**Powered hand exoskeleton for rehabilitation, left hand**

**Why**
- Our home-therapy service treats people whose hand is paralysed or clenched. We build and maintain our own equipment, and want one they can wear to practise grasping.
- 40 a year, each made to one wearer's measurements.

**What it must do**
- Close and open four fingers. The thumb needs support only.
- Move knuckle, middle and end joints at least 60, 75 and 55 degrees; open hand to fist within 5 s.
- Hold a 0.5 kg bottle, 65 mm across. Open each knuckle against 0.12 N m.
- Let the fingers spread 8 degrees each way.
- Start from the wearer's muscle signals or a button.
- Free a clenched hand with one pull under 30 N, without power or tools.

**Fit and limits**
- Goes on from the side: forearm 58 to 67 mm thick, wrist 42 to 54 mm.
- First wearer, index to little finger: knuckle to middle joint 45, 47, 44, 37 mm; on to the end joint 24, 28, 27, 23 mm.
- The therapist sets and locks the wrist: 15 degrees back, 10 forward, 5 sideways.
- Nothing further than 250 mm behind the wrist, so that the elbow bends freely.
- 400 g, with battery and controls.
- Controls ride on a 35 mm belt; the hand reaches 0.9 m above it.
- 6 W from an 11.1 V pack; 40 minutes a charge.
- Charger to IEC 60601-1; no movement while charging.
- Arm padding can be replaced on a home visit.

**Making and cost**
- Materials and bought parts under €1,000 a unit; tooling under €500 a year.
- Our workshop mills, turns, welds, thermoforms, sews, cuts sheet by laser and prints plastics. Suppliers offer mouldings, castings, powder printing, pressings, springs, circuit boards and standard parts.

---

**What the hand asks for**

A paralysed hand has to be closed, and a clenched one has to be opened, so I need force both ways. The grip is modest: a 0.5 kg bottle weighs 4.9 N. The hard limits are 400 g and the space between the fingers.

A motor for each finger and direction means eight. At 40 g for a small rod actuator that is 320 g, and most of the money. Springs could do the opening, but the closing motor would then fight them all day, and they would have to beat a clenched hand. I take two 42 N rod actuators with 50 mm of stroke, one to close and one to open, both pulling cords. They weigh 80 g together and serve the cost limit too. Extended, each needs 152 mm between its eyes. End to end they would take 304 mm, over the 250 mm allowed, so one lies above the forearm and one below.

The price is that one clamp closes all four fingers. Shared evenly, each finger gets 10.5 N, of which I expect 8 N to arrive after cord friction. A finger blocked first may take nearly everything, about 32 N, and the finger parts must survive that.

**A hinge where there is no room for one**

The knuckle's axis lies inside the hand, and between neighbouring fingers there is no place for a hinge beside it. I put a curved track above each knuckle, centred on the wearer's joint. Two 7 mm ball bearings run in its slot at 28 mm radius, and the slot's ends stop the finger after 68 degrees. The bearings stand 19 degrees apart and can only push toward or away from the centre, so a thrust F can load one with F / sin 19°. At 32 N that is 98 N, against a static rating of 129 N. At 42 N there is no margin left. The track is 7075 aluminium, laser-cut with its slot milled to size.

Each track rides on a sleeve that slides 4 mm either way on a tongue, which forgives a knuckle that isn't quite where I measured it. The middle and end joints are easier: a link on the little-finger side carries both, on 4.5 mm steel pins.

The fingers slide into their shells from behind, so a clenched hand has to be eased open first. Flat meander springs join the four finger roots. The outer two have a line 0.7 mm thick and 3.6 mm deep, so the line itself is (3.6/0.7)² = 26 times stiffer out of plane than in it. The loops can still twist, so these springs bow a little, but they let the fingers spread and carry the modules.

**Cords past a limp wrist**

Bare closing cords about 25 mm from the wrist's middle would bend it with 42 × 25 = 1,050 N mm. So they cross it in four Bowden sheaths, from the lower wrist pad to a bar in the palm, where channels fan them out to the fingers. The opening cords run down the seam between two strips over the wrist. These strips bend through a lattice, and four screws clamp them to the wrist pad once the therapist has set the angle. Clamped, they splint the wrist.

The closing cord's shortest knuckle lever is about 15 mm. Eight newtons give 120 N mm, less 17 for the elastic band; at 45 mm from the knuckle that presses with 2.3 N. Four fingers at only 2 N, the palm's reaction and a friction of 0.6 hold 2 × 8 × 0.6 = 9.6 N, twice the bottle's weight. For opening a half-closed finger, 8 N on a 15.5 mm lever plus the band's 17 N mm gives about 140 N mm. In the full fist the lever shrinks to about 12 mm, and with the band's 24 N mm there about 120 N mm are left.

**Getting hold of the arm**

A closed cuff would have to pass over a clenched fist. I use a scissor frame on the thumb side, which leaves the other side open. Its four pads swivel on the legs until they lie flat, then lock on metal cones. A face ratchet of 90 teeth clicks shut every 4 degrees, 4 to 5 mm at the pads, and a sprung button releases it. It has to hold 5.6 N m: 2.2 from the squeeze on the arm and 3.4 from stalled actuators.

Each actuator's bracket sits in 1 mm serrations on its forearm pad, which take the pull and set the cord tension. The upper actuator hangs on a bolt, the lower one on a detent pin with a finger ring. Pull the pin and the lower actuator slides toward the wrist, which slackens the closing cords. The pin takes 10 N to draw, plus friction at eye and cheeks, 0.15 × 84 N: about 23 N.

**Forty a year, no two alike**

Moulds are out, on cost and because every hand differs. Powder printing would suit the shells, but powder cakes in a 1 mm cord bore some 40 mm long. I print the structure in tough resin, with long bores upright so that they drain and the springy pieces flat so that they bend along their layers. The finger pins, the pads' cones and most threads under load are metal, because resin would wear or creep there. The thumb gets a splint on two spring-steel leaves. The pads' foam liners are laser-cut and taped in, so they peel off for replacement.

**Controls and leads**

The case on the belt is printed in PETG and holds the board, a 500 mAh pack, a cut-off switch and two buttons. Its four sockets have 4, 5, 6 and 7 ways, so no two plugs match. Muscle sensors sit inside the forearm pads, and a distance sensor on the lower wrist pad sees what the hand approaches. Just over a metre of lead runs between the ties at frame and case.

**Putting it together**

I build each finger first, then join the fingers through their springs on a plate over the back of the hand, and screw the strips to it. Frame, pads and brackets follow, then actuators, thumb and palm bar. The sheaths are cut once the wrist is set, and the cords are threaded last. The closing cords' clamp lifts off the rod with one knurled nut and keeps its setting.

**Check against the brief**

- Joint travel: met, 68, 87 and 65 degrees on every finger, where 60, 75 and 55 are asked. In the full fist I expect less than 1 mm between neighbouring fingers; the springs give if they touch.
- First wearer's finger lengths: met, the joints stand at them.
- Fist in 5 s: 50 mm at the unloaded speed of 13 mm/s is 3.8 s; to be tested under load.
- Bottle: the grip is enough on paper, but a long hold is missed, because it loads the frame's corners past what the resin bears for long. Opening torque of 0.12 N m: enough half closed, but not shown in the full fist, where the 120 N mm rest on my guess of 8 N. Unless more arrives, the sleeve must carry the opening cord further forward over the knuckle. Both to be tested.
- Spread of 8 degrees: the roots allow 10, though the index and middle arches touch just short of that. To be tested on a hand.
- Start by muscle signal or button: both provided; the muscle signals are to be tested with wearers.
- Release under 30 N: about 23 N; to be tested.
- Arm sizes: met only for an arm about 15 mm thicker at the forearm than at the wrist. The clamp spans 53 to 74 mm between the forearm liners and 37 to 60 mm at the wrist, but one hub sets both, so another taper needs its own pads. Going on from the side is to be tested: on the open side the pads end at their liners' edges. With rims 13 and 8 mm longer they would stand only about 58 and 50 mm apart, wide open, and a thick arm would have to be eased in. The liners' edges curve in by some 3.5 mm. That leaves 74 − 7 = 67 mm at the forearm and 60 − 7 = 53 mm at the wrist, just enough if the foam gives a millimetre. If it doesn't, the frame's stops must let the clamp open wider.
- Wrist: met for the angles, 20 back, 15 forward and 8 sideways against 15, 10 and 5. The clamp's hold is to be tested.
- Behind the wrist: met, about 200 mm, and 225 with the strips fully out and the brackets set right back, of the 250 allowed.
- Mass: missed. I estimate 445 g. I see no cheap cure, and the changes below add a little. Will the buyer accept it, with case and pack on the belt?
- Belt and reach: met, with a 40 mm slot for the 35 mm belt and 1.03 m of lead for the 0.9 m reach.
- Power: two stalled motors take 5.6 W and the logic 0.3 W. With the regulator's loss that is 0.56 A × 11.1 V = 6.2 W, over the 6 W limit. So the controller holds the two motors together to 0.42 A, and eases the one that pays out. With 0.06 A for the logic that is 0.48 A × 12.3 V = 5.9 W, even from a full pack; to be tested.
- Charge: nine tenths of 500 mAh at 0.48 A lasts 56 minutes, even at that limit throughout; to be tested.
- Charging: planned with a medical adapter, and the motor supply held off while it is plugged in; to be tested.
- Padding: met, all four liners are held by double-sided tape alone and peel off by hand.
- Cost: not costed. Two actuators instead of eight and no moulds serve it, but whether parts stay under €1,000 and tooling under €500 a year isn't shown until both are priced.

The weak spots are my own trades. There is no equaliser between the closing cords. On the longest knuckle lever, 21 mm, a stiff finger could be bent with 32 × 21 = 670 N mm, four times its share, so the rod needs one; its travel is to be worked out. Beyond the palm bar the wearer's finger bones carry the thrust, so the device must not run empty at full force. The controller has to prevent that, and how it can tell is to be worked out. A sleeve may cock on its tongue when fully out; if it jams there under load, the tongue must be made longer. With the clamp squeezed on and an actuator stalled, I estimate 29 MPa in the frame's corners. The resin should bear 45 briefly but only about 22 for long, so stalls have to be short, and that needs a creep test. Holding a bottle is a long stall, so the corners must be thickened until they stay under 22; by how much is to be worked out.

The model that follows has neither the equaliser nor the thicker corners yet. Release waits for the equaliser, the stronger frame, the costing, the buyer's answer on mass, and the other changes and tests named above.

design.py (build123d, millimetres) builds the pieces and their assembly, and ends with product, the parts list, where each made piece names the folder of its shop programs. Its other words: bodies: what moves as one, the first standing still; joins: how the copies of a body hold; joints: a tree, each at 0 in the pose drawn; stops: copies that meet at the end of a range; loops: pins that close a linkage; couples: gears, screws, belts and cables; springs: their two ends; cables: drawn only; order: each copy with the way it comes from, and how far; show: about six seconds of the product at work; stands: false if it is held, hung or bolted down; mounted: what a wall, door or bench holds; slings: cloth or cord fast to two bodies; bends: pressed aside as the other moves; limbs: a latch, tab or flap that bends as part of its piece; yearly: how many are made in a year; spec: the ratings, loads, sizes and flows of such a product; drives: what moves each axis; tools: tool points with their payload. Part 1 of 4:

FILE: design.py
"""Hand rehabilitation exoskeleton, left hand: forearm clamp, two rod actuators, four finger modules, thumb splint."""
import functools
import math

from build123d import *


# Sizes stand in the arm's frame: X to the fingertips from the wrist bolts, Y to the little finger, Z out of the back of the hand.
WRIST_HEIGHT = 212
ARM = Plane(origin=(0, 0, WRIST_HEIGHT), x_dir=(0, 0, -1), z_dir=(0, -1, 0)).location

# Scissor frame
FRAME_Y, FRAME_T, LAYER_T = -45, 12, 5.9
HUB_X, RING_R, DISC_R, RING_SLOT, RING_SLOT_HALF, DISH = -66, 23.5, 17.5, 2, 68, 0.5
RING_SLOT_DEPTH, STRUT_ROUND = 2, 2  # the rings carry the cords' pull from leg to leg: their slots are blind and in the outer arm only, and the struts' roots are rounded
WINDOW_END_R, GROOVE_DEPTH = 3.5, 4  # the pads stand beside the frame and twist its legs, so each window's narrow end is a blind groove
WINDOW_ROUND, STEP_ROUND = 4, 1.2  # the window's corner at the strut's root, and the corners of the strut's step beside the other ring
ELBOW_X, ELBOW_Z, WRIST_Z, LEG_W, LEG_END = -126, 23, 26, 10.5, 7.5
DISC_HOLE_R, DISC_ROUND, HUB_D = 9.5, 0.6, 7
HUB_SHUT, HUB_OPEN = -5, 16  # between the liners 53 to 74 at the forearm and 37 to 60 at the wrist; wide open, the arm goes in from the side
PEG_D, COVER_SEAT, COVER_T, COVER_PLAY = 5, 1.5, 2.8, 0.1  # four pegs of the outer arm pass through the inner one, and a cover screwed to them keeps the arms together
# A greased face ratchet between the discs clicks shut as the clamp is squeezed, and locks against opening. A squeeze of 35 N a side (2.2 N m) and both actuators
# stalled (3.4 N m) put 2.5 MPa on its flanks and 16 MPa on its dogs. The hub screw is its button: 45 N push it out of mesh
RATCHET_R, RATCHET_IN, RATCHET_TEETH, TOOTH_H, TOOTH_CREST, TOOTH_LEAN, TOOTH_BASE = 16, 12.6, 90, 0.7, 0.05, 5, 0.5
RATCHET_Z, RATCHET_T, RATCHET_LIFT, DOG_L, DOG_HALF = 3.7, 2.2, 1.2, 3, 11  # the teeth's middle from the outer face; web, travel, dogs
HUB_FLANGE_D, HUB_FLANGE_T, HUB_LENGTH, COLLAR_D, COLLAR_L = 9, 2, 4, 10, 4  # the screw draws its collar tight on the sleeve's end, and all three turn as one
HUB_SPRING_D, HUB_SPRING_BORE, HUB_SPRING_FREE, HUB_SPRING_SEAT = 11, 9.4, 8, 1  # 8 N in mesh, 12 N pushed in

# Pads and brackets
PAD_R, PAD_T, PAD_Y, LINER_T = 62, 2.6, 2, 2
FOREARM_SEAT, FOREARM_PAD_L, WRIST_SEAT, WRIST_PAD_L, WRIST_PAD_Y, ARM_TAPER = 34, 52, 26.4, 46, (-27, 22), 3  # on the open side all pads end at their liners' edges, so that a thick arm goes in
RAIL_Y, RAIL_PITCH, BRACKET_T, CHEEK_IN, CHEEK_OUT = 14.5, 16, 2, 7.9, 10.1
RACK_PITCH, RACK_GROOVES, RACK_RIBS, RACK_W, RACK_H, RACK_Y = 1, 37, 13, 0.9, 0.7, (7.7, 11)  # the bracket's serration in the rail's takes the pull, and tensions the cords to within 0.5 mm
RAIL_HEAD_Z, EMG_Z = FOREARM_SEAT - 3.5, FOREARM_SEAT - 2.3
LINER_L, LINER_W, LINER_CORNER, EMG_L, EMG_W, EMG_T, LEAD_SLIT = 40, 40, 12, 20, 12, 3, 3
# Each pad swivels on its leg screw until it lies flat on the arm. The screw then draws the pad's stud into the leg's bush, metal on metal:
# at 1800 N and a friction of 0.2 the cone holds 2 N m, against the 0.9 N m of an actuator's pull
CONE_D, CONE_L, CONE_DEPTH, CONE_ANGLE, LUG_GAP = 5.6, 2.6, 3, 15, 0.3
NIB_IN, NIB_R, NIB_HALF, NIB_H = 3.7, 5.4, 20, 1.5  # two nibs on the lug end the swivel
LEG_BUSH_D, LEG_BUSH_BORE, LEG_NECK_D, LEG_NECK_L, PAD_STUD_D, PAD_STUD_L = 7, 3.5, 5.5, 1, 6, 8
TOOL_SLOT = 3  # in the forearm liner, over the rail screws
LOWER_PAD_R, LOWER_FLAT, LOWER_FLAT_Z, LOWER_PAD_HOLES = 22, 13, 27.2, [(-13, -8), (17, -6), (0, 12), (13, 12)]
SENSOR_L, SENSOR_W, SENSOR_T, SENSOR_LEAD_D = 16, 7, 2.6, 2.2
SENSOR_SEAT, SENSOR_GROOVE_L = 1, 28  # sensor and lead are let into the pad, so that the cord clamp passes over them
# The closing cords cross the wrist in four Bowden sheaths, from seats in the lower wrist pad's rim to the palm bar
SHEATH_D, SHEATH_PITCH, SHEATH_SEAT = 2, 2.7, 3
SHEATH_STOP, CORD_RAMP = (17.5, 3, -25.3), 9  # where the cords go into the pad, at the foot of a shallow ramp
SHEATH_STOP_L = WRIST_PAD_L / 2 - SHEATH_STOP[0]

# Actuators, Actuonix L12-50: M4 eyes of 4.25. Each hangs by its rear eye, and its cords hold it down on its bracket's bed.
EYE_TO_EYE, EYE_D, STROKE, TUBE, ROD_D, ACTUATOR_N = 102, 4.25, 50, 12, 9, 42
EYE_H, UPPER_EYE_X, LOWER_EYE_X = 11, -10, -20  # from the middle of the rail
CORD_PULL, OPEN_PULL = 42, 9
UPPER_AIM, LOWER_AIM = (20, 33.4), (20, -33.5)  # where the rods point, over the wrist pads
SCREW_LEAD, ACTUATOR_BED, ACTUATOR_LIFT = 6, 5, 12  # the bed's length, and the degrees that an actuator lifts off it while the clamp is fitted
RELEASE_D, RELEASE_RING, RELEASE_WIRE = 4, 20, 1.4  # the lower actuator hangs on a detent pin with a finger ring

# Strips and back plate
STRIP_T, STRIP_W, STRIP_Y, STRIP_X0, STRIP_X1, STRIP_Z, STRIP_STAGGER = 1.6, 15.5, 8.1, -35.5, 70.5, 26.4, 2
STRIP_END_X, STRIP_END_T, END_SLOT_L, END_SLOT_W = 56.5, 4, 9, 3.2
GUIDE_X, GUIDE_Y, SLOT_W, STRIP_TRAVEL = (-11, 3), 12, 4.8, 15
# The four guide screws clamp the strips on the pad, and so splint the wrist: it can't drop or turn aside unless they slide, and they hold 200 N.
# Slackened, they let it be set; as it turns sideways the strips shift 2.7 mm against each other, and swing in their wide slots
SIDEWAYS, STRIP_SWING, WRIST_X = 8, 2.4, 34
LATTICE_X, LATTICE_PITCH, LATTICE_COLUMN, LATTICE_L, LATTICE_W = 7, 2.4, 4.8, 3.6, 1.1
GLUE_GAP = 0.1
BUSH_D, BUSH_BORE, BUSH_FLANGE_D, BUSH_FLANGE_T, BUSH_CHAMFER = 4.2, 3.2, 7.6, 0.8, 0.1
GUIDE_ROOF, GUIDE_NIP = 1.2, 0.3  # the pad over the nuts; the bushes end so far short of them, and their flanges bear on the strips
GUIDE_BUSH_L = STRIP_T + GUIDE_ROOF - GUIDE_NIP
# Each strip's screw clamps a tapped bush under its thick end. The bush turns in a boss of the back plate, and a knuckle block turns on the boss
PIVOT_X, PIVOT_Y, PIVOT_D, PIVOT_FLANGE_D, PIVOT_PLAY, WASHER_T = 65.5, 9.5, 4.6, 9, 0.1, 0.5
BACK_T, BACK_X0, BACK_HALF, BOSS_D, BOSS_PLAY, BLOCK_EYE_R, BLOCK_EYE_T, WING_T = 2.6, 49, 16, 7, 0.5, 6.2, 5, 2
PIVOT_L = BACK_T + BLOCK_EYE_T + 3 * PIVOT_PLAY
BACK_TOP = STRIP_Z - WASHER_T - PIVOT_PLAY
BACK_FORK, BACK_EXIT, BACK_SOLE = 54, 65.5, (74, 15.2)  # the outer opening cords turn off and come out; the plate's sole, under the middle meander

# Fingers: knuckle centre; yaw, pitch and roll of the arch; its lean on the finger's clips; three segment lengths; inner radius at clip, middle joint and end joint;
# how far round from the palm side the three pairs of cord guides stand: so all fingers take the same stroke, and the levers shorten toward the tip.
# The knuckles' axes slant as the hand's do: the fingers fan out as they open, and lie side by side in the fist
FINGERS = {
    "index": dict(at=(94.5, -40, -4), turn=(-18, 3, -9), lean=-24, lengths=(45, 24, 22), radii=(9.6, 8.8, 7.9), guides=(26, 38, 52)),
    "middle": dict(at=(103.5, -16.5, -1), turn=(-7, 5, 0), lean=-10, lengths=(47, 28, 24), radii=(9.8, 9, 8.1), guides=(60, 62, 63)),
    "ring": dict(at=(103, 8, 0.5), turn=(3, 8, 7), lean=0, lengths=(44, 27, 23), radii=(9.4, 8.6, 7.8), guides=(57, 65, 61)),
    "little": dict(at=(95.5, 32.5, -12.5), turn=(16, 9, 24), lean=19, lengths=(37, 23, 21), radii=(8.6, 7.8, 7.1), guides=(22, 32, 44)),
}
POSE = (11, 14, 10.5)  # knuckle, middle and end joint, from their straight stops; against the back of the hand the knuckle has the module's pitch too
FIST = (68, 87, 65)  # their other stops
CURL = [fist - pose for fist, pose in zip(FIST, POSE)]
WALL, HOOK_ROUND, SHIELD_T, CLIP_X, CORD_D, CORD_BORE, BELL = 1.3, 2, 0.7, 14, 0.6, 1.2, 0.8
HOOK_T = {"index": 2.3, "middle": 3.5, "ring": 3.5, "little": 2.3}  # the hooks that reach furthest round the finger are the thickest
WAIST_W, WAIST_T, WAIST_FLARE, WAIST_REACH, WAIST_SHIFT = 3.4, 2.3, 1.5, 58, 1  # the middle clip's band: its flare to each side, degrees round, and place past the segment's middle
BED_RISE, CROWN_W = 2.2, 5.6  # the shells swell smoothly to the band's flat bed
OPENING_D, OPENING_BORE, CORD_RISE = 0.4, 1, 1.1  # the opening cord runs under that bed
HOODS = (8, 4)  # the shells reach past the middle and end joints, and keep cord and band off the bent finger
SLEEVE_EYE, SLEEVE_NOSE_Z = (5.2, 18.6), 19  # the opening cord crosses the knuckle low, through the sleeve
ARCH_R, ARCH_IN, ARCH_W, ARCH_GAP, BED_R, ARCH_CREST, ARCH_SLOPE = 35.5, 23.2, 7.1, 4.5, 34.5, 46, 58
ARCH_FOOT = (27, 0, 12)  # the arch leans about the line from the knuckle to this point
ARCH_BLEND = [(-1.8, 19, 35, 6.2), (1.8, 20.8, 33.5, 4.6), (6.5, 22, 31, 3.3)]  # the cheeks flare into the clip: height over the finger, start, end and half width
# One clamp pulls all four fingers, so a finger that is blocked first may take the whole pull: 32 N after friction. The joints' lugs bear 35 N; rollers, track and tongue 42 N
TRACK_R, TRACK_PINS, TRACK_W = 28, (127, 108), 7.1
ROLLER_BORE, ROLLER_D, ROLLER_W = 2, 7, 3  # ball bearing MR72ZZ, 129 N static: it carries 32 N at an even share, and 129 N if all 42 N arrived
SPACER_D, SPACER_BORE, SPACER_L, SPACER_FLANGE_D, SPACER_FLANGE_T = 3, 2.1, 2.1, 4, 0.3  # the arch screws clamp the rollers' inner rings, and not the cheeks
ARC_W, ARC_T, ARC_LOW, ARC_FOOT, SADDLE_W = 10.5, 4, 13.2, 20.5, 7  # the track is glued into the sleeve's saddle; 42 N put 330 MPa into its aluminium, which yields at 500
TONGUE_Z, TONGUE_T, TONGUE_W, SLEEVE_H, SLEEVE_X0, SLEEVE_X1, SLEEVE_TRAVEL = 15.7, 3, 12, 5.4, -12.5, 7, (-4, 4)
STOP_PIN_D, STOP_PIN_Y = 1.5, 4.1
ROOT_X, ROOT_Z, MEANDER_X, MEANDER_Z = -28.5, 21.2, -30, 17.2
LINK_W, LINK_T, LUG_T, LUG_R, JOINT_GAP = 8.4, 2.7, 2.7, 3.9, 0.25
# A pivot pin's knurled spigot is pressed into the side link, and a countersunk screw clamps the link on its shoulder: the joint has a steel head on each side
PIN_D, PIN_HEAD_D, PIN_HEAD_T, SPIGOT_D, SPIGOT_L, SPIGOT_GRIP = 4.5, 6, 0.5, 3.5, 1.3, 0.04
PIN_JOURNAL = LUG_T - PIN_HEAD_T + JOINT_GAP
PIN_L = PIN_JOURNAL + SPIGOT_L
LINK_SEAT = 2.8  # half the height of the pad that joins the side link to its clip
BAND_W, BAND_T, BAND_END, BAND_STUD_D, BAND_STUD_X, CAP_STUD_X = 4, 1, 3, 1.6, 37, 11
BAND_FREE = 0.72  # a finger band's free length as a share of its fitted one: 1 N with the finger straight, 3 to 4 N in the fist
KNUCKLE_BAND_T, KNUCKLE_BAND_FREE = 0.3, 0.86  # on the arch's long lever a light band is enough, 0.1 to 0.7 N, and the knuckle bends first
# The meanders are five to six times as deep as thick: they give as the fingers spread, and carry the outer modules
MEANDER_T, MEANDER_LINE, MEANDER_PITCH = 3.6, 0.7, 1.4
MEANDER_TURNS = (5.5, 0, 8.5, 3, 11.5, 3, 8.5, 0, 5.5)  # how far each loop stands toward the fingers: a chevron
MIDDLE_LINE, MIDDLE_TURNS = 0.6, (5.5, -3.5, 9, -2.5, 12, -2.5, 9, -3.5, 5.5)  # the middle meander is drawn out between two pivoted blocks, so its loops are thinner and longer
TAIL_X, TAIL_NECK, TAIL_W, TAIL_L = -0.5, 5, 6.4, 1.5  # a dovetail at each end

# Thumb, palm bar and straps
THUMB_AT, THUMB_TURN, THUMB_LENGTH, THUMB_BEND = (47, -55, -14), (-55, 27, -90), 31, 16
THUMB_RADII, THUMB_CROWN, THUMB_WALL, THUMB_PLATE = (17, 12.5, 11), 1, 1.5, 3
THUMB_CUP_L, THUMB_CUP_R, THUMB_NOSE_R, THUMB_HOOP_W, THUMB_WINDOW = 32, 8.5, 8, 3, -140
LEAF_T, LEAF_W, LEAF_HALF, LEAF_FREE, LEAF_R = 0.3, 7, 14, 7, 20
PALM_AT, PALM_TURN, PALM_T, PALM_W, CHANNEL_D, CHANNEL_BORE = (71, -3, -19.5), (-4, 0, 8), 2, 15.5, 4.4, 2.4
CHANNELS = {"index": (-4.8, -36), "middle": (-1.6, -12), "ring": (1.6, 11), "little": (4.8, 33)}  # entry and exit across the bar
CORD_TUBE_D, CORD_TUBE_BORE, CORD_TUBE_FLARE = 2, 1.5, 0.7  # close-wound wire liners, which follow the channels' bends without kinking
SNOUT_L = 4  # the channels reach back past the bar's edge, and seat the sheaths
STRAP_W, STRAP_T, STRAP_LAP = 10, 1.2, 10
STITCH_D, STITCH_PITCH = 1, 4.5  # the straps are cut to the hand and sewn on
STUD_D, STUD_HEAD_D, STUD_HEAD_T, BUTTON_SLIT = 3, 4.6, 0.8, 3  # back and web strap open at one stud, on top of the back plate's wing

# Controller, in a case of its own on the wearer's belt
CASE_AT, CASE_L, CASE_W, CASE_H, CASE_T = (165, 75, 0), 98, 56, 35, 1.8
BELT_W, BELT_T, BELT_EAR = 40, 4, 4
BOARD_L, BOARD_W, BOARD_T, BOARD_X, BOARD_Z, BOARD_HOLE = 68, 50, 1.6, -11.5, 21, 3.2
BOARD_HOLES = [(x, y) for x in (-30, 30) for y in (-21, 21)]
# JST PH: name, ways, place and side. No two are alike, and no sensor's plug is small enough for a motor's socket.
SOCKETS = {"J3": ("Extensor", 4, -17, -1), "J4": ("Flexor", 5, -2, -1), "J6": ("Distance", 6, 15, -1), "J5": ("Muscle", 7, -13, 1)}
SOCKET_Y, BOARD_TONGUES = CASE_W / 2 - 6.25, {-1: (-23, 23), 1: (-22, -4)}  # the mouths are flush with the case, and the plugs' grips stand out
BUTTONS, LAMP, SWITCH_X = [(-26, -6), (-26, 7)], (-13, 13), 35
BATTERY_PLUG, SWITCH_PLUG, JACK_PLUG, PIN_PITCH, JACK_PITCH = (30, -10), (30, 4), (30, 12), 2, 1.5
JACK_Y, JACK_Z, JACK_D = 14, 11, 8  # the charger's socket, 5.5 x 2.1, in the end wall
BATTERY, BATTERY_X, LID_T, BUTTON_H, KEY_L, KEY_T = (58, 31, 16), -3.5, 2, 5, 11, 1.2
GUARD_T, BATTERY_PAD = 0.5, (30, 16, 3)  # no pin comes through the board over the pack; a sheet covers the copper, and foam holds the pack down and lets it swell by a tenth
TIE_W, TIE_T, TIE_ROOM, STAPLE_W, STAPLE_H, STAPLE_T = 2.5, 1, 5.5, 6, 4, 2.4  # a cable tie grips the leads at the frame and at the case

LEAD_IN = 0.3  # at the mouths of holes and on keys
SUB, CUT_TO = Mode.SUBTRACT, Mode.INTERSECT
UP = (Align.CENTER, Align.CENTER, Align.MIN)
DOWN = (Align.CENTER, Align.CENTER, Align.MAX)


# ---------------------------------------------------------------- sketches and plain features

def polar(r, angle):
    return (r * math.cos(math.radians(angle)), r * math.sin(math.radians(angle)))


def corners(points, closed=False):
    """For points (x, y) or (x, y, radius): each corner's start, middle and end, and its turn in degrees (left is positive)."""
    spots, out = [Vector(*p[:2]) for p in points], []
    for k, p in enumerate(points):
        here = spots[k]
        if len(p) < 3 or not closed and k in (0, len(points) - 1):
            out.append((here, None, here, 0))
            continue
        a, b = (here - spots[k - 1]).normalized(), (spots[(k + 1) % len(spots)] - here).normalized()
        turn = math.atan2(a.cross(b).Z, a.dot(b))
        run = p[2] * math.tan(abs(turn) / 2)
        out.append((here - a * run, here + (b - a).normalized() * p[2] * (1 / math.cos(turn / 2) - 1), here + b * run, math.degrees(turn)))
    return out


def path(points, closed=False):
    """Lines and tangent arcs through the points."""
    turns, edges = corners(points, closed), []
    for k, (start, middle, end, _) in enumerate(turns):
        if middle is not None:
            edges.append(Edge.make_three_point_arc(start, middle, end))
        if (closed or k < len(turns) - 1) and (end - turns[(k + 1) % len(turns)][0]).length > 1e-6:
            edges.append(Edge.make_line(end, turns[(k + 1) % len(turns)][0]))
    return Wire(edges)


def outline(points):
    face = Face(path(points, True))
    return face if face.normal_at().Z > 0 else -face


def beside(points, gap):
    """The same open path, moved to its left by gap."""
    spots, turns, out = [Vector(*p[:2]) for p in points], corners(points), []
    ways = [(b - a).normalized() for a, b in zip(spots, spots[1:])]
    for k, p in enumerate(points):
        a, b = ways[max(k - 1, 0)], ways[min(k, len(ways) - 1)]
        q = spots[k] + Vector(-a.Y - b.Y, a.X + b.X) * (gap / (1 + a.dot(b)))
        out.append((q.X, q.Y, p[2] - gap * math.copysign(1, turns[k][3])) if turns[k][3] else (q.X, q.Y))
    return out


def ribbon(points, right, left):
    """The face between two paths beside the points."""
    return outline(beside(points, right) + beside(points, left)[::-1])


def disc(r, x=0, y=0):
    return Pos(x, y) * Face(Wire.make_circle(r))


def oval(x0, x1, width, y=0):
    r = width / 2
    return outline([(x0, y - r, r), (x1, y - r, r), (x1, y + r, r), (x0, y + r, r)])


def rectangle(x0, x1, y0, y1, r):
    return outline([(x0, y0, r), (x1, y0, r), (x1, y1, r), (x0, y1, r)])


def sector(r0, r1, a0, a1):
    half = (a0 + a1) / 2
    face = Face(Wire([Edge.make_three_point_arc(polar(r1, a0), polar(r1, half), polar(r1, a1)), Edge.make_line(polar(r1, a1), polar(r0, a1)),
                      Edge.make_three_point_arc(polar(r0, a1), polar(r0, half), polar(r0, a0)), Edge.make_line(polar(r0, a0), polar(r1, a0))]))
    return face if face.normal_at().Z > 0 else -face


def bent_oval(r, width, a0, a1):
    """An oval along an arc; its round ends have their centres at a0 and a1."""
    w, half = width / 2, (a0 + a1) / 2
    tip = lambda angle, s: Vector(polar(r, angle)) + Vector(polar(w, angle + s * 90))
    face = Face(Wire([Edge.make_three_point_arc(polar(r + w, a0), polar(r + w, half), polar(r + w, a1)), Edge.make_three_point_arc(polar(r + w, a1), tip(a1, 1), polar(r - w, a1)),
                      Edge.make_three_point_arc(polar(r - w, a1), polar(r - w, half), polar(r - w, a0)), Edge.make_three_point_arc(polar(r - w, a0), tip(a0, -1), polar(r + w, a0))]))
    return face if face.normal_at().Z > 0 else -face


def hexagon(flats, turn=0):
    return outline([polar(flats / math.sqrt(3), turn + 60 * k) for k in range(6)])


def upward(face, z0, z1, mode=Mode.ADD, at=Location()):
    """Extrudes a plan (x, y) from z0 to z1."""
    return extrude(at * Pos(0, 0, z0) * face, amount=z1 - z0, dir=Plane(at).z_dir, mode=mode)


def across(face, y0, y1, mode=Mode.ADD):
    """Extrudes a side view (x, z) from y0 to y1."""
    return extrude(Pos(0, y0, 0) * (Plane.XZ * face), amount=y1 - y0, dir=(0, 1, 0), mode=mode)


def along(face, x0, x1, mode=Mode.ADD):
    """Extrudes a section (y, z) from x0 to x1."""
    return extrude(Pos(x0, 0, 0) * (Plane.YZ * face), amount=x1 - x0, dir=(1, 0, 0), mode=mode)


def block(x0, x1, y0, y1, z0, z1, mode=Mode.ADD, at=Location()):
    return upward(outline([(x0, y0), (x1, y0), (x1, y1), (x0, y1)]), z0, z1, mode, at)


def peg(d, a, b, mode=Mode.ADD):
    a, b = Vector(a), Vector(b)
    return add(Solid.make_cylinder(d / 2, (b - a).length, Plane(origin=a, z_dir=b - a)), mode=mode)


def bore(d, a, b):
    return peg(d, a, b, SUB)


def mouth(d, at, inward):
    """The lead-in of a hole."""
    return add(Solid.make_cone(d / 2 + LEAD_IN, d / 2 - LEAD_IN, 2 * LEAD_IN, Plane(origin=at, z_dir=inward)), mode=SUB)


def cord_way(d, a, b, bells=(BELL, BELL)):
    """A bore for a cord, with its mouths rounded."""
    a, b, r = Vector(a), Vector(b), d / 2
    end = lambda z, bell: [(0, z), (r + bell, z), (r, z, bell)] if bell else [(0, z), (r, z)]
    section = outline(end(-0.1, bells[0]) + end((b - a).length + 0.1, bells[1])[::-1])
    return add(facing(a, b - a) * Solid.revolve(Plane.XZ * section, 360, Axis.Z), mode=SUB)


def stud(at, d, head_d, neck):
    """A button for a band or strap, on Z."""
    r, head = d / 2, head_d / 2
    section = outline([(0, -0.3), (r, -0.3), (r, neck), (head, neck), (head, neck + 0.3), (r, neck + STUD_HEAD_T), (0, neck + STUD_HEAD_T)])
    return add(at * Solid.revolve(Plane.XZ * section, 360, Axis.Z))


def staple(at, z0, z1):
    """A bridge for a cable tie; the leads lie on its face, along Z."""
    block(-STAPLE_H, 0, -STAPLE_W / 2, STAPLE_W / 2, z0, z1, at=at)
    block(-STAPLE_H, -STAPLE_T, -STAPLE_W / 2, STAPLE_W / 2, -TIE_W / 2 - 0.3, TIE_W / 2 + 0.3, SUB, at)


def turned(points, mode=Mode.ADD):
    """Revolves a half section (r, z) about Z."""
    return revolve(Plane.XZ * outline(points), Axis.Z, mode=mode)


def facing(origin, z, x=None):
    return Plane(origin=origin, z_dir=z, x_dir=x).location


def aimed(at, turn):
    yaw, pitch, roll = turn
    return Pos(*at) * Rot(0, 0, yaw) * Rot(0, pitch, 0) * Rot(-roll, 0, 0)


def pointed(origin, x, z):
    """A place at origin, turned about Y until its X points at (x, z)."""
    return Pos(origin) * Rot(0, math.degrees(math.atan2(origin.Z - z, x - origin.X)), 0)


def spot(place, x=0, y=0, z=0):
    return (place * Pos(x, y, z)).position


def way(place, x, y, z):
    return (spot(place, x, y, z) - spot(place)).normalized()


# ---------------------------------------------------------------- places, in the arm's frame

OUTER_ARM = facing((HUB_X, FRAME_Y, 0), (0, 1, 0), (1, 0, 0))
INNER_ARM = facing((HUB_X, FRAME_Y + FRAME_T, 0), (0, -1, 0), (1, 0, 0))
UNDER = Rot(180, 0, 0)
TAPER = Pos(ELBOW_X, 0, ELBOW_Z) * Rot(0, ARM_TAPER, 0) * Pos(0, 0, -ELBOW_Z)
FOREARM_PADS = [TAPER, UNDER * TAPER * Rot(0, 0, 180)]
RAILS = [side * TAPER * Pos(0, 0, FOREARM_SEAT) for side in (Location(), UNDER)]
UPPER = pointed(spot(RAILS[0], UPPER_EYE_X, 0, EYE_H), *UPPER_AIM)
LOWER = pointed(spot(RAILS[1], LOWER_EYE_X, 0, EYE_H), *LOWER_AIM) * UNDER
UPPER_ROD, LOWER_ROD = UPPER * Pos(OPEN_PULL, 0, 0), LOWER * Pos(CORD_PULL, 0, 0)
KNUCKLE = {name: aimed(f["at"], f["turn"]) for name, f in FINGERS.items()}
LEAN = {name: Location((0, 0, 0), ARCH_FOOT, f["lean"]) for name, f in FINGERS.items()}
ARCH = {name: KNUCKLE[name] * Rot(0, POSE[0], 0) for name in FINGERS}
FIRST = {name: ARCH[name] * LEAN[name] for name in FINGERS}
SECOND = {name: FIRST[name] * Pos(f["lengths"][0], 0, 0) * Rot(0, POSE[1], 0) for name, f in FINGERS.items()}
THIRD = {name: SECOND[name] * Pos(f["lengths"][1], 0, 0) * Rot(0, POSE[2], 0) for name, f in FINGERS.items()}
PIVOTS = {"middle": Pos(PIVOT_X, -PIVOT_Y, 0), "ring": Pos(PIVOT_X, PIVOT_Y, 0)}
NEIGHBOURS = [("index", "middle"), ("middle", "ring"), ("ring", "little")]
THUMB = aimed(THUMB_AT, THUMB_TURN)
THUMB_LINK = THUMB * Rot(0, THUMB_BEND, 0)
THUMB_TIP = THUMB_LINK * Pos(THUMB_LENGTH, 0, 0) * Rot(0, THUMB_BEND, 0)
PALM = aimed(PALM_AT, PALM_TURN)
WING = Pos(0, -BACK_HALF, BACK_TOP - 0.4) * Rot(48, 0, 0)
CASE = Pos(*CASE_AT)
BOARD = CASE * Pos(BOARD_X, 0, BOARD_Z)
JACK = facing((CASE_L / 2, JACK_Y, JACK_Z), (1, 0, 0), (0, 1, 0))
FRAME_TIE = facing((LOWER_EYE_X - 13, -12.5, BRACKET_T + STAPLE_H), (0, -1, 0), (0, 0, 1))  # on the lower bracket
CASE_TIE = facing((-CASE_L / 2 - STAPLE_H, 0, CASE_H - LID_T - 5), (0, 0, -1), (-1, 0, 0))


def meander_place(left, right):
    """Flat between the two blocks: X along the fingers, Y from block to block."""
    a, b = spot(KNUCKLE[left], MEANDER_X, 2, MEANDER_Z), spot(KNUCKLE[right], MEANDER_X, -2, MEANDER_Z)
    y = (b - a).normalized()
    z = (way(KNUCKLE[left], 1, 0, 0) + way(KNUCKLE[right], 1, 0, 0)).cross(y)
    return facing((a + b) / 2, z, y.cross(z))


MEANDERS = [meander_place(*pair) for pair in NEIGHBOURS]
MEANDER_HALF = MEANDER_PITCH * (len(MEANDER_TURNS) + 2) / 2 - MEANDER_LINE / 2


# ---------------------------------------------------------------- forearm clamp

PEGS, DOGS = range(0, 360, 90), range(50, 360, 90)
RATCHET_BACK = FRAME_T - RATCHET_Z - TOOTH_BASE - RATCHET_T  # from the inner arm's face
COVER_FACE = COVER_SEAT - COVER_PLAY
HUB_SPRING_L = RATCHET_BACK - COVER_FACE + HUB_SPRING_SEAT
STUD_CONE_L = CONE_L + (PAD_STUD_D - CONE_D) / 2 / math.tan(math.radians(CONE_ANGLE))
LEG_BOLTS = [(ELBOW_X - HUB_X, ELBOW_Z), (-HUB_X, -WRIST_Z)]


def cone_d(depth):
    """The pad cone's diameter, so deep in the leg."""
    return CONE_D - 2 * depth * math.tan(math.radians(CONE_ANGLE))


def peg_slots(play):
    """Where the outer arm's pegs run, seen from the inner arm; they stop the clamp when it is shut."""
    return [bent_oval(DISC_HOLE_R, PEG_D + play, angle + HUB_SHUT + 0.5, angle + HUB_OPEN + 1) for angle in PEGS]


@functools.cache
def ratchet_teeth():
    """A ring of saw teeth that meshes with its own copy turned over. Z is 0 at half their height, and all flanks run to the centre."""
    pitch, top = 360 / RATCHET_TEETH, TOOTH_H / 2 - TOOTH_CREST
    lean = math.degrees(TOOTH_H / 2 * math.tan(math.radians(TOOTH_LEAN)) / RATCHET_R)
    root = Vector(*polar(RATCHET_R, -lean), -TOOTH_H / 2)
    gap = [root, *(root + (Vector(*polar(RATCHET_R, angle), TOOTH_H / 2) - root) * 0.97 for angle in (lean, lean - pitch))]
    with BuildPart() as ring:
        turned([(RATCHET_IN, -TOOTH_BASE), (RATCHET_R, -TOOTH_BASE), (RATCHET_R, top), (RATCHET_IN, top * RATCHET_IN / RATCHET_R)])
        with PolarLocations(0, RATCHET_TEETH):
            add(Solid.make_loft([Wire.make_polygon([p * share for p in gap]) for share in (0.7, 1.1)], ruled=True), mode=SUB)
    return ring.part


def scissor_plan():
    """One scissor arm: a ring and two braced legs, on opposite sides; and the grooves that its windows run out in."""
    plan, grooves = disc(RING_R), []
    for s, length, y in ((-1, HUB_X - ELBOW_X, ELBOW_Z), (1, -HUB_X, WRIST_Z)):
        out, inner, end = y + LEG_W / 2, y - LEG_W / 2, length + LEG_END
        leg = [(0, 0), (-4, RING_R - 0.6), (19, out + 1.2, 50), (end, out, 4), (end, inner, 4), (34, inner + 1, 20), (RING_R - 1.2, -1)]
        window = [(10, RING_R - 4), (21, out - 3, 12), (length - 12, out - 3.6, 1.1), (length - 12, out - 6, 1.1), (31, inner + 4.8, 16), (20, 5)]
        leg, window = (outline([(s * p[0], -s * p[1], *p[2:]) for p in points]) for points in (leg, window))
        rail, strut = window.edges().sort_by(SortBy.LENGTH)[-1], window.edges().filter_by(GeomType.CIRCLE).sort_by(SortBy.RADIUS)[-1]
        round_end = Edge.make_constrained_arcs(rail, strut, radius=WINDOW_END_R)[0]
        opening, groove = ShapeList(window.split(Face.extrude(Pos(0, 0, -1) * round_end, (0, 0, 2)), Keep.ALL)).sort_by(SortBy.DISTANCE)
        plan = plan + (leg - opening)
        grooves.append(groove)
    roots = [wire.vertices().sort_by(lambda corner: abs(corner.Y))[0] for wire in plan.face().inner_wires()]
    return plan.face().fillet_2d(WINDOW_ROUND, roots), grooves


def scissor_arm(groove_z):
    plan, grooves = scissor_plan()
    other = plan.mirror(Plane.XZ)
    legs = plan - disc(RING_R + 0.4)
    for angle in (HUB_SHUT - 0.05, (HUB_SHUT + HUB_OPEN) / 2, HUB_OPEN + 0.05):  # room for the other arm's sweep; the steps that it leaves stop the clamp when it is open
        legs = legs - other.rotate(Axis.Z, angle)
    with BuildPart() as arm:
        upward(plan, 0, LAYER_T)
        on_ring = arm.edges().filter_by(Axis.Z).filter_by(lambda edge: abs(math.hypot(edge.center().X, edge.center().Y) - RING_R) < 0.01)
        fillet([edge for edge in on_ring if abs(edge.center().X) > RING_R / 3], STRUT_ROUND)
        for face in legs.faces().sort_by(SortBy.AREA)[-2:]:
            tips = face.vertices().filter_by(lambda tip: abs(tip.X) > DISC_R and math.hypot(tip.X, tip.Y) < RING_R + 0.5)
            upward(face.fillet_2d(STEP_ROUND, tips), LAYER_T, FRAME_T)
        for groove in grooves:
            upward(groove, groove_z, groove_z + GROOVE_DEPTH, SUB)
        for z in (0, FRAME_T):
            fillet(arm.edges().filter_by_position(Axis.Z, z - 0.01, z + 0.01), 1)
        turned([(0, 0), (RING_R - 1.6, 0), (DISC_R + RING_SLOT + 0.4, DISH), (0, DISH)], SUB)
    return arm.part


def bush_seats(pad_face, screw_face):
    shoulder = screw_face + math.copysign(LEG_NECK_L, pad_face - screw_face)
    pocket = sorted((pad_face, pad_face + math.copysign(NIB_H + LUG_GAP, screw_face - pad_face)))
    for (x, y), taper in zip(LEG_BOLTS, (-ARM_TAPER, 0)):
        bore(LEG_NECK_D + GLUE_GAP, (x, y, 0), (x, y, FRAME_T))
        bore(LEG_BUSH_D + GLUE_GAP, (x, y, pad_face), (x, y, shoulder))
        mouth(LEG_BUSH_D + GLUE_GAP, (x, y, pad_face), (0, 0, screw_face - pad_face))
        for angle in (taper, taper + 180):
            upward(Pos(x, y) * sector(LEG_BUSH_D / 2, NIB_R + 0.2, angle - NIB_HALF + HUB_SHUT / 2 - 0.3, angle + NIB_HALF + HUB_OPEN / 2 + 0.3), *pocket, SUB)


def make_outer_scissor_arm():
    floor = RATCHET_Z - TOOTH_BASE
    with BuildPart() as arm:
        add(scissor_arm(0))
        for angle in (0, 180):
            upward(sector(DISC_R, DISC_R + RING_SLOT, angle - RING_SLOT_HALF, angle + RING_SLOT_HALF), 0, RING_SLOT_DEPTH, SUB)
            for end in (-RING_SLOT_HALF, RING_SLOT_HALF):
                upward(disc(RING_SLOT / 2, *polar(DISC_R + RING_SLOT / 2, angle + end)), 0, RING_SLOT_DEPTH, SUB)
        turned([(DISC_R - DISC_ROUND, 0), (DISC_R - DISC_ROUND, DISH), (DISC_R, DISH, DISC_ROUND), (DISC_R, DISH + DISC_ROUND), (DISC_R + 0.3, DISH + DISC_ROUND), (DISC_R + 0.3, 0)], SUB)  # the disc's rounded rim
        bush_seats(FRAME_T, 0)
        upward(disc(RATCHET_R + 0.3), floor, LAYER_T, SUB)
        add(Pos(0, 0, RATCHET_Z) * ratchet_teeth())
        for angle in PEGS:
            upward(disc(PEG_D / 2, *polar(DISC_HOLE_R, angle)), floor, FRAME_T - COVER_FACE)
        chamfer(arm.edges().filter_by_position(Axis.Z, FRAME_T - COVER_FACE - 0.01, FRAME_T - COVER_FACE + 0.01), LEAD_IN)
        with PolarLocations(DISC_HOLE_R, len(PEGS)):
            Hole(1)
        Hole(COLLAR_D / 2 + 0.15)
        mouth(COLLAR_D + 0.3, (0, 0, DISH), (0, 0, 1))
    return arm.part


def make_inner_scissor_arm():
    with BuildPart() as arm:
        add(scissor_arm(FRAME_T - GROOVE_DEPTH))
        bush_seats(0, FRAME_T)
        upward(disc(DISC_R + RING_SLOT / 2), 0, COVER_SEAT, SUB)
        # the ratchet disc's room, the holes for its dogs and spring, and the pegs' slots
        upward(disc(RATCHET_R + 0.15), RATCHET_BACK - RATCHET_LIFT, LAYER_T, SUB)
        for angle in DOGS:
            upward(sector(RATCHET_IN - 0.15, RATCHET_R + 0.15, angle - DOG_HALF - 0.4, angle + DOG_HALF + 0.4), 0, LAYER_T, SUB)
        for slot in peg_slots(0.2):
            upward(slot, 0, LAYER_T, SUB)
        Hole(HUB_SPRING_D / 2 + 0.25)
    return arm.part


def make_ratchet_disc():
    """Its dogs slide in the inner arm, and the spring keeps its teeth in the outer arm's."""
    with BuildPart() as part:
        upward(disc(RATCHET_R), 0, RATCHET_T)
        upward(disc(COLLAR_D / 2), RATCHET_T, HUB_LENGTH - 0.1)
        chamfer(part.edges().group_by(Axis.Z)[-1], LEAD_IN)
        for angle in DOGS:
            upward(sector(RATCHET_IN, RATCHET_R, angle - DOG_HALF, angle + DOG_HALF), -DOG_L, 0)
        for slot in peg_slots(0.6):
            upward(slot, 0, RATCHET_T, SUB)
        Hole((HUB_D + GLUE_GAP) / 2)
        add(Pos(0, 0, RATCHET_T + TOOTH_BASE) * ratchet_teeth())
    return part.part


def make_hub_cover():
    """A domed disc toward the forearm; Z is 0 on the pegs."""
    with BuildPart() as cover:
        turned([(1, 0), (DISC_R, 0), (DISC_R, COVER_T - 1, 0.6), (RATCHET_IN, COVER_T), (1, COVER_T)])
        upward(disc(HUB_SPRING_D / 2 + 0.25), 0, HUB_SPRING_SEAT, SUB)
        with Locations((0, 0, COVER_T)), PolarLocations(DISC_HOLE_R, len(PEGS)):
            CounterSinkHole(1.35, 2.5, counter_sink_angle=90)
    return cover.part


def make_hub_sleeve():
    r = HUB_D / 2
    with BuildPart() as sleeve:
        turned([(2.5, -HUB_FLANGE_T), (HUB_FLANGE_D / 2, -HUB_FLANGE_T), (HUB_FLANGE_D / 2, 0), (r, 0), (r, HUB_LENGTH - LEAD_IN), (r - LEAD_IN, HUB_LENGTH), (2.5, HUB_LENGTH)])
    return sleeve.part


def make_leg_bush():
    """Z runs from the screw's head to the cone's mouth."""
    r, hole, neck, floor = LEG_BUSH_D / 2, LEG_BUSH_BORE / 2, LEG_NECK_D / 2, FRAME_T - CONE_DEPTH
    with BuildPart() as part:
        turned([(hole, 0), (neck, 0), (neck, LEG_NECK_L), (r, LEG_NECK_L), (r, FRAME_T - BUSH_CHAMFER), (r - BUSH_CHAMFER, FRAME_T),
                (CONE_D / 2, FRAME_T), (cone_d(CONE_DEPTH) / 2, floor), (hole, floor)])
    return part.part


def make_pad_stud():
    """Tapped M3; Z runs from the lug's face to the cone's tip."""
    r, tip = PAD_STUD_D / 2, LUG_GAP + CONE_L
    with BuildPart() as part:
        turned([(1.5, -PAD_STUD_L), (r, -PAD_STUD_L), (r, tip - STUD_CONE_L), (cone_d(CONE_L) / 2, tip), (1.5, tip)])
    return part.part


def pad_centre(seat):
    return seat - 0.3 - PAD_R


def pad_shell(seat, length, y0, y1):
    """A plate curved to the arm."""
    centre = pad_centre(seat)
    with BuildPart() as pad:
        along(Pos(PAD_Y, centre) * sector(PAD_R - PAD_T, PAD_R, 50, 130), -length / 2 - 1, length / 2 + 1)
        upward(outline([(-length / 2, y0, 16), (length / 2, y0, 16), (length / 2, y1, 10), (-length / 2, y1, 10)]), 0, 40, CUT_TO)
        fillet([e for e in pad.edges() if all(abs(math.hypot(p.Y - PAD_Y, p.Z - centre) - PAD_R) < 0.01 for p in (e @ 0, e @ 1))], 1)
    return pad.part


def pad_body(shell, seat, bolt_z):
    """A pad with the flared lug that swivels on a leg."""
    centre, face_y = pad_centre(seat), FRAME_Y + FRAME_T + LUG_GAP
    crown = lambda y: centre + math.sqrt(PAD_R ** 2 - (y - PAD_Y) ** 2)
    with BuildPart() as pad:
        add(shell)
        rows = [(face_y, 5.6, 5.2, bolt_z), (face_y + 3.5, 7.4, 5.7, bolt_z), (face_y + 8, 11.5, 5.9, (4 * bolt_z + crown(face_y + 8)) / 5), (face_y + 14.5, 14, 1.1, crown(face_y + 14.5) - 1.4)]
        loft([Plane(origin=(0, y, z), x_dir=(1, 0, 0), z_dir=(0, -1, 0)) * Face(Wire(Edge.make_ellipse(a, b))) for y, a, b, z in rows])
        bore(PAD_STUD_D + GLUE_GAP, (0, face_y, bolt_z), (0, face_y + PAD_STUD_L, bolt_z))
        mouth(PAD_STUD_D + GLUE_GAP, (0, face_y, bolt_z), (0, 1, 0))
        for angle in (0, 180):
            across(Pos(0, bolt_z) * sector(NIB_IN, NIB_R, angle - NIB_HALF, angle + NIB_HALF), face_y - LUG_GAP - NIB_H, face_y)
    return pad.part


def arm_room(seat):
    along(disc(PAD_R - PAD_T, PAD_Y, pad_centre(seat)), -40, 40, SUB)


def serration(z, count, inset, mode):
    """Two rows of V ribs that hang from the height z."""
    width = RACK_Y[1] - RACK_Y[0] - 2 * inset
    rib = Solid.extrude(Pos(0, -width / 2, z) * (Plane.XZ * outline([(-RACK_W / 2, 0), (0, -RACK_H), (RACK_W / 2, 0)])), (0, width, 0))
    with GridLocations(RACK_PITCH, sum(RACK_Y), count, 2):
        add(rib, mode=mode)


@functools.cache
def make_forearm_pad():
    with BuildPart() as pad:
        loft([Pos(0, 0, z) * rectangle(-23.5, 23.5, -w, w, 7) for z, w in ((FOREARM_SEAT - 5, 20.5), (FOREARM_SEAT, 19))])
        arm_room(FOREARM_SEAT)
        add(pad_body(pad_shell(FOREARM_SEAT, FOREARM_PAD_L, -25, 22), FOREARM_SEAT, ELBOW_Z))
        with Locations(Pos(0, 0, FOREARM_SEAT)), GridLocations(RAIL_PITCH, 2 * RAIL_Y, 3, 2):
            Hole(1.7, 8)
        serration(FOREARM_SEAT, RACK_GROOVES, 0, SUB)
        for y in (-RAIL_Y, RAIL_Y):  # countersinks toward the arm
            add(Pos(0, y, RAIL_HEAD_Z) * Solid.make_cone(3.36, 1.5, 1.86), mode=SUB)
            bore(6.9, (0, y, 20), (0, y, RAIL_HEAD_Z))
        # seat of the muscle sensor
        block(-EMG_L / 2 - 0.2, EMG_L / 2 + 0.2, PAD_Y - EMG_W / 2 - 0.2, PAD_Y + EMG_W / 2 + 0.2, 20, EMG_Z, SUB)
    return pad.part


GUIDE_NUT_Z = WRIST_SEAT - GUIDE_ROOF


def make_upper_wrist_pad():
    with BuildPart() as pad:
        add(pad_body(pad_shell(WRIST_SEAT, WRIST_PAD_L, *WRIST_PAD_Y), WRIST_SEAT, WRIST_Z))
        loft([Pos(0, 0, z) * rectangle(-WRIST_PAD_L / 2 + 0.8, WRIST_PAD_L / 2 - 0.8, -w, w, 5) for z, w in ((WRIST_SEAT - 4, 18), (WRIST_SEAT, 16))])
        arm_room(WRIST_SEAT)
        block(-30, 30, -16.2, 16.2, WRIST_SEAT, 40, SUB)
        for x in GUIDE_X:
            for y in (-GUIDE_Y, GUIDE_Y):
                bore(BUSH_D + 0.2, (x, y, 15), (x, y, 30))
                upward(Pos(x, y) * hexagon(5.7), 15, GUIDE_NUT_Z, SUB)
    return pad.part


SENSOR = Pos(10, -12, SENSOR_SEAT - LOWER_FLAT_Z) * Rot(0, 0, -58) * UNDER
SENSOR_LEAD = SENSOR * Pos(-SENSOR_L / 2, 0, SENSOR_T / 2) * Rot(0, 0, 180)
SHEATH_LANES = {name: Vector(SHEATH_STOP) + Vector(0, SHEATH_PITCH * (k - 1.5), 0) for k, name in enumerate(FINGERS)}

def make_lower_wrist_pad():
    """An oval pad; its flat runs from end to end, and falls away to both sides."""
    (x, y, z), (y0, y1), half = SHEATH_STOP, WRIST_PAD_Y, WRIST_PAD_L / 2
    eaves, w, floor = WRIST_SEAT - 10, 2 * SHEATH_PITCH, z + CORD_TUBE_BORE / 2 + 0.1
    roof = outline([(PAD_Y - 34, 10), (PAD_Y + 34, 10), (PAD_Y + 34, eaves), (PAD_Y + LOWER_FLAT, LOWER_FLAT_Z, 4), (PAD_Y - LOWER_FLAT, LOWER_FLAT_Z, 4), (PAD_Y - 34, eaves)])
    with BuildPart() as shell:
        along(roof, -half - 1, half + 1)
        upward(outline([(-half, y0, LOWER_PAD_R), (half, y0, LOWER_PAD_R), (half, y1, 14), (-half, y1, 14)]), 0, 40, CUT_TO)
        rim = shell.faces().filter_by(lambda face: abs(face.normal_at().Z) < 0.01).edges()
        fillet([edge for edge in rim if edge.bounding_box().min.Z > eaves], 1)
        arm_room(WRIST_SEAT)
    with BuildPart() as pad:
        add(pad_body(shell.part, WRIST_SEAT, WRIST_Z).mirror(Plane.XY))
        across(outline([(x - CORD_RAMP, -LOWER_FLAT_Z), (x - 1.5, floor, 6), (x, floor), (x, -LOWER_FLAT_Z)]), y - w, y + w, SUB)
        for lane in SHEATH_LANES.values():
            seat = lane + Vector(SHEATH_STOP_L - SHEATH_SEAT, 0, 0)
            cord_way(CORD_TUBE_BORE, lane, seat, (0.4, 0))
            bore(SHEATH_D + GLUE_GAP, seat, lane + Vector(SHEATH_STOP_L + 1, 0, 0))
        block(-SENSOR_L / 2 - 0.2, SENSOR_L / 2 + 0.2, -SENSOR_W / 2 - 0.2, SENSOR_W / 2 + 0.2, 0, SENSOR_T, SUB, SENSOR)
        bore(SENSOR_LEAD_D + 0.2, spot(SENSOR_LEAD), spot(SENSOR_LEAD, SENSOR_GROOVE_L))
        for hole in LOWER_PAD_HOLES:
            bore(1.8, (*hole, -30), (*hole, -15))
    return pad.part


def liner_plan(window):
    """The liner, flat: X along the arm."""
    l, w = LINER_L / 2, LINER_W / 2
    points = [(-l, -w, LINER_CORNER), (l, -w, LINER_CORNER), (l, w, LINER_CORNER), (-l, w, LINER_CORNER)]
    a, b, s = EMG_L / 2 + 0.5, EMG_W / 2 + 0.5, LEAD_SLIT / 2
    return points + [(-l, s), (-a, s), (-a, b), (a, b), (a, -b), (-a, -b), (-a, -s), (-l, -s)] * window


def tool_slots():
    """Where a hexagon key passes the forearm liner, either way round."""
    return [Rot(0, 0, 90) * oval(s * RAIL_Y - PAD_Y - TOOL_SLOT / 2 - 0.2, s * RAIL_Y + PAD_Y + TOOL_SLOT / 2 + 0.2, TOOL_SLOT) for s in (-1, 1)]


def liner(window):
    """The plan wrapped round X, its back on the pad's inside."""
    back, mean = PAD_R - PAD_T, PAD_R - PAD_T - LINER_T / 2
    seen = lambda p: Vector(p.X, back * math.sin(p.Y / mean))
    wrapped = lambda wire: Wire([Edge.make_line(seen(e @ 0), seen(e @ 1)) if e.geom_type == GeomType.LINE else Edge.make_three_point_arc(seen(e @ 0), seen(e @ 0.5), seen(e @ 1)) for e in wire.edges()])
    plan = Face(wrapped(path(liner_plan(window), True)), [wrapped(slot.outer_wire()) for slot in tool_slots() * window])
    skin = Face.extrude(Edge.make_three_point_arc((-30, *polar(back, 50)), (-30, 0, back), (-30, *polar(back, 130))), (60, 0, 0))
    patch = (skin & Solid.extrude(plan, (0, 0, 80))).faces()[0]
    with BuildPart() as foam:
        thicken(patch, amount=-LINER_T * math.copysign(1, patch.normal_at().Z))
    return foam.part


def make_forearm_liner():
    return liner(True)


def make_wrist_liner():
    return liner(False)


def bracket(x, actuator):
    """A slotted foot and two triangular cheeks with the actuator's eye at x; Z is 0 on the pad's rail."""
    h, front = EYE_H, 23
    with BuildPart() as part:
        upward(rectangle(min(-front, x - 7), front, -18.5, 18.5, 6), 0, BRACKET_T)
        block(front - x - ACTUATOR_BED - 0.5, front - x - 0.5, -6, 6, -9, -7.5, at=actuator)  # the actuator's bed
        serration(0, RACK_RIBS, 0.2, Mode.ADD)
        for s in (-1, 1):
            upward(oval(-RAIL_PITCH - 2, RAIL_PITCH + 2, 3.4, s * RAIL_Y), 0, BRACKET_T, SUB)
            cheek = outline([(x - 5.5, 1), (x - 5.5, h + 7, 4), (x + 8, h + 7, 10), (front - 0.5, BRACKET_T + 0.8), (front - 0.5, 1)])
            window = outline([(x + 7, BRACKET_T + 1.5, 1), (x + 7, h + 4, 1), (front - 8.5, BRACKET_T + 1.5, 1)])
            across(cheek - window, *sorted((s * CHEEK_IN, s * CHEEK_OUT)))
            peg(8, (x, s * 4.7, h), (x, s * CHEEK_IN, h))
            add(Solid.make_cone(3.4, 4, 0.6, Plane(origin=(x, s * 4.1, h), z_dir=(0, s, 0))))
        bore(4.2, (x, -20, h), (x, 20, h))
        for s in (-1, 1):
            mouth(4.2, (x, s * CHEEK_OUT, h), (0, -s, 0))
    return part.part


def make_upper_bracket():
    return bracket(UPPER_EYE_X, RAILS[0].inverse() * UPPER)


def make_lower_bracket():
    x, y, _ = spot(FRAME_TIE)
    with BuildPart() as part:
        add(bracket(LOWER_EYE_X, RAILS[1].inverse() * LOWER))
        upward(rectangle(x - 5, x + 13.5, y - 6, y + 6, 2), 0, BRACKET_T)
        staple(FRAME_TIE, -5, 5)
    return part.part


# ---------------------------------------------------------------- the bought actuator: origin at the rear eye, rod along X

BEARING_X = 33.7


def tube_pin(x, mode):
    """A peg in the tube's underside, by which housing and cap hold it."""
    peg(2.4, (x, 0, -TUBE / 2), (x, 0, -5), mode)


def rod_spigot(x0, x1, mode):
    """A beaded spigot in the rod's end."""
    peg(6.8, (x0, 0, 0), (x1, 0, 0), mode)
    peg(7.6, ((x0 + x1) / 2 - 0.5, 0, 0), ((x0 + x1) / 2 + 0.5, 0, 0), mode)


def make_actuator_housing():
    with BuildPart() as case:
        along(rectangle(-7.5, 7.5, -7.5, 10.5, 1), 4.5, 34.5)
        along(rectangle(-7.5, 7.5, -7.5, 7.5, 1), 34.5, 43.5)
        across(outline([(-4.5, -4.5, 4.5), (5, -4.5), (5, 4.5), (-4.5, 4.5, 4.5)]), -4, 4)
        bore(EYE_D, (0, -5, 0), (0, 5, 0))
        block(6, 33.4, -5.2, 5.2, -6.1, 9, SUB)
        bore(5.5, (33, 0, 0), (37, 0, 0))
        bore(7, (BEARING_X, 0, 0), (BEARING_X + 3, 0, 0))
        block(37, 44, -TUBE / 2, TUBE / 2, -TUBE / 2, TUBE / 2, SUB)
        tube_pin(40, Mode.ADD)
        for y in (-5.2, 4.2):  # ledges under the board
            block(6, 33.4, y, y + 1, 7.2, 8.2)
        block(4, 6, -2.5, 2.5, 6.2, 8.2, SUB)
        for x, z in ((7, 8.6), (32, 8.6), (7, -5.8), (36, -5.8)):
            for y in (-7.5, 7):
                bore(2, (x, y, z), (x, y + 0.5, z))
        upward(disc(1.5, 31.5, 5) - disc(1.1, 31.5, 5), 10, 10.5, SUB)  # the case screw's head, and the seam of the halves
        block(34.5, 43.5, -0.15, 0.15, 7.2, 7.5, SUB)
    return case.part


def make_actuator_tube():
    with BuildPart() as tube:
        along(rectangle(-TUBE / 2, TUBE / 2, -TUBE / 2, TUBE / 2, 0.6), 37, 95.5)
        block(36, 96, -5, 5, -5, 5.3, SUB)
        for y in (-TUBE / 2, TUBE / 2 - 0.6):
            bore(2.4, (92, y, -1.5), (92, y + 0.6, -1.5))
        for x in (40, 92):
            tube_pin(x, SUB)
        block(92, 96, -0.6, 0.6, -TUBE / 2, -5, SUB)
    return tube.part


def make_actuator_cap():
    with BuildPart() as cap:
        along(rectangle(-TUBE / 2, TUBE / 2, -TUBE / 2, TUBE / 2, 0.6), 95.5, 97.3)
        bore(ROD_D + 0.1, (95, 0, 0), (98, 0, 0))
        block(92, 96, -0.6, 0.6, -TUBE / 2, -5)
        tube_pin(92, Mode.ADD)
    return cap.part


def make_actuator_motor():
    with BuildPart() as motor:
        peg(12, (7.5, 0, 0), (24.4, 0, 0))
        block(0, 30, -5.2, 5.2, -7, 7, CUT_TO)
        peg(4, (6, 0, 0), (7.5, 0, 0))
    return motor.part


def make_actuator_gearbox():
    with BuildPart() as gearbox:
        for x in (24.4, 28.2, 32.6):
            block(x, x + 0.8, -5.2, 5.2, -6, 6)
        for y, z in ((-3.8, -4.6), (3.8, 4.6)):
            peg(2, (25, y, z), (33, y, z))
        for x, y, z, d in ((25.4, 1.5, -2.5, 6), (26.8, -1.5, 2.2, 6), (29.3, 1.5, -2.5, 5.5), (31, 0, 0, 7)):
            peg(d, (x, y, z), (x + 1.1, y, z))
            peg(1.2, (25, y, z), (33, y, z))
    return gearbox.part


def make_actuator_bearing():  # 683
    with BuildPart() as bearing:
        along(disc(3.5) - disc(1.5), BEARING_X, BEARING_X + 3)
    return bearing.part


def make_actuator_board():
    with BuildPart() as board:
        block(6.1, 33.3, -5.1, 5.1, 8.2, 9)
        for x, size in ((10, 4), (17, 3), (23, 3)):
            block(x, x + size, -size / 2, size / 2, 7, 8.2)
    return board.part


def make_actuator_track():  # the resistive strip that reads the rod's place
    with BuildPart() as track:
        block(37.5, 95, -2.5, 2.5, 5, 5.3)
    return track.part


def make_actuator_screw():
    with BuildPart() as screw:
        peg(2.96, (33.4, 0, 0), (94, 0, 0))
        peg(4, (33.4, 0, 0), (BEARING_X - 0.03, 0, 0))
        peg(4, (BEARING_X + 3.03, 0, 0), (37.8, 0, 0))
    return screw.part


def make_actuator_nut():  # with the wiper
    with BuildPart() as nut:
        block(38, 45.4, -4.95, 4.95, -4.95, 4.95)
        rod_spigot(45.4, 48.4, Mode.ADD)
        bore(3.05, (37, 0, 0), (49, 0, 0))
    return nut.part


def make_actuator_rod():
    with BuildPart() as rod:
        along(disc(ROD_D / 2) - disc(3.4), 45.4, 97.4)
        rod_spigot(45.4, 48.4, SUB)
        rod_spigot(94.4, 97.4, SUB)
    return rod.part


def make_actuator_eye():
    with BuildPart() as eye:
        peg(ROD_D, (97.4, 0, 0), (EYE_TO_EYE + 4.2, 0, 0))
        across(outline([(97.4, -4.2), (EYE_TO_EYE + 4.2, -4.2, 4.2), (EYE_TO_EYE + 4.2, 4.2, 4.2), (97.4, 4.2)]), -3, 3, CUT_TO)
        rod_spigot(94.4, 97.4, Mode.ADD)
        bore(EYE_D, (EYE_TO_EYE, -5, 0), (EYE_TO_EYE, 5, 0))
    return eye.part


# ---------------------------------------------------------------- strips, back plate and yoke

def strip(stagger):
    """Two long slots for the guide screws, a lattice that bends to the wrist, and a smooth thick end with a cross slot."""
    w, end, x0, first = STRIP_W / 2, BUSH_D / 2 + 0.1, STRIP_X0 + stagger, LATTICE_X + stagger
    rows = int((STRIP_END_X - LATTICE_W - first) / LATTICE_PITCH) + 1
    with BuildPart() as part:
        across(outline([(x0, 0), (STRIP_X1, 0), (STRIP_X1, STRIP_END_T, 1.2), (STRIP_END_X + 2, STRIP_END_T, 4), (STRIP_END_X, STRIP_T, 1), (x0, STRIP_T, 0.5)]), -w, w)
        with BuildSketch():
            for s in (-1, 1):
                add(oval(GUIDE_X[0] - STRIP_TRAVEL - STRIP_STAGGER + stagger - end, GUIDE_X[1] + stagger + end, SLOT_W, s * (GUIDE_Y - STRIP_Y)))
            with Locations((first + LATTICE_PITCH * (rows - 1) / 2, 0)), GridLocations(LATTICE_PITCH, LATTICE_COLUMN, rows, 3):
                SlotOverall(LATTICE_L, LATTICE_W, rotation=90)
            with Locations((PIVOT_X, 0)):
                SlotOverall(END_SLOT_L, END_SLOT_W, rotation=90)
        extrude(amount=STRIP_END_T, mode=SUB)
    return part.part


def make_radial_strip():
    return strip(STRIP_STAGGER)


def make_ulnar_strip():
    return strip(0)


def bush(d, hole, length, flange_d, flange_t):
    r, end = d / 2, flange_t + length
    with BuildPart() as part:
        turned([(hole / 2, 0), (flange_d / 2, 0), (flange_d / 2, flange_t), (r, flange_t), (r, end - BUSH_CHAMFER), (r - BUSH_CHAMFER, end), (hole / 2, end)])
    return part.part


def make_pivot_bush():  # tapped M3
    return bush(PIVOT_D, 3, PIVOT_L, PIVOT_FLANGE_D, BUSH_FLANGE_T)


def make_guide_bush():
    return bush(BUSH_D, BUSH_BORE, GUIDE_BUSH_L, BUSH_FLANGE_D, BUSH_FLANGE_T)


def sleeve_eye(name):
    """Where the opening cord enters the sleeve, on the side toward the middle of the hand; in the knuckle's frame."""
    return Vector(SLEEVE_X0, -math.copysign(SLEEVE_EYE[0], FINGERS[name]["at"][1]), SLEEVE_EYE[1])


BACK_UNDER, BACK_MID = BACK_TOP - BACK_T, BACK_TOP - BACK_T / 2
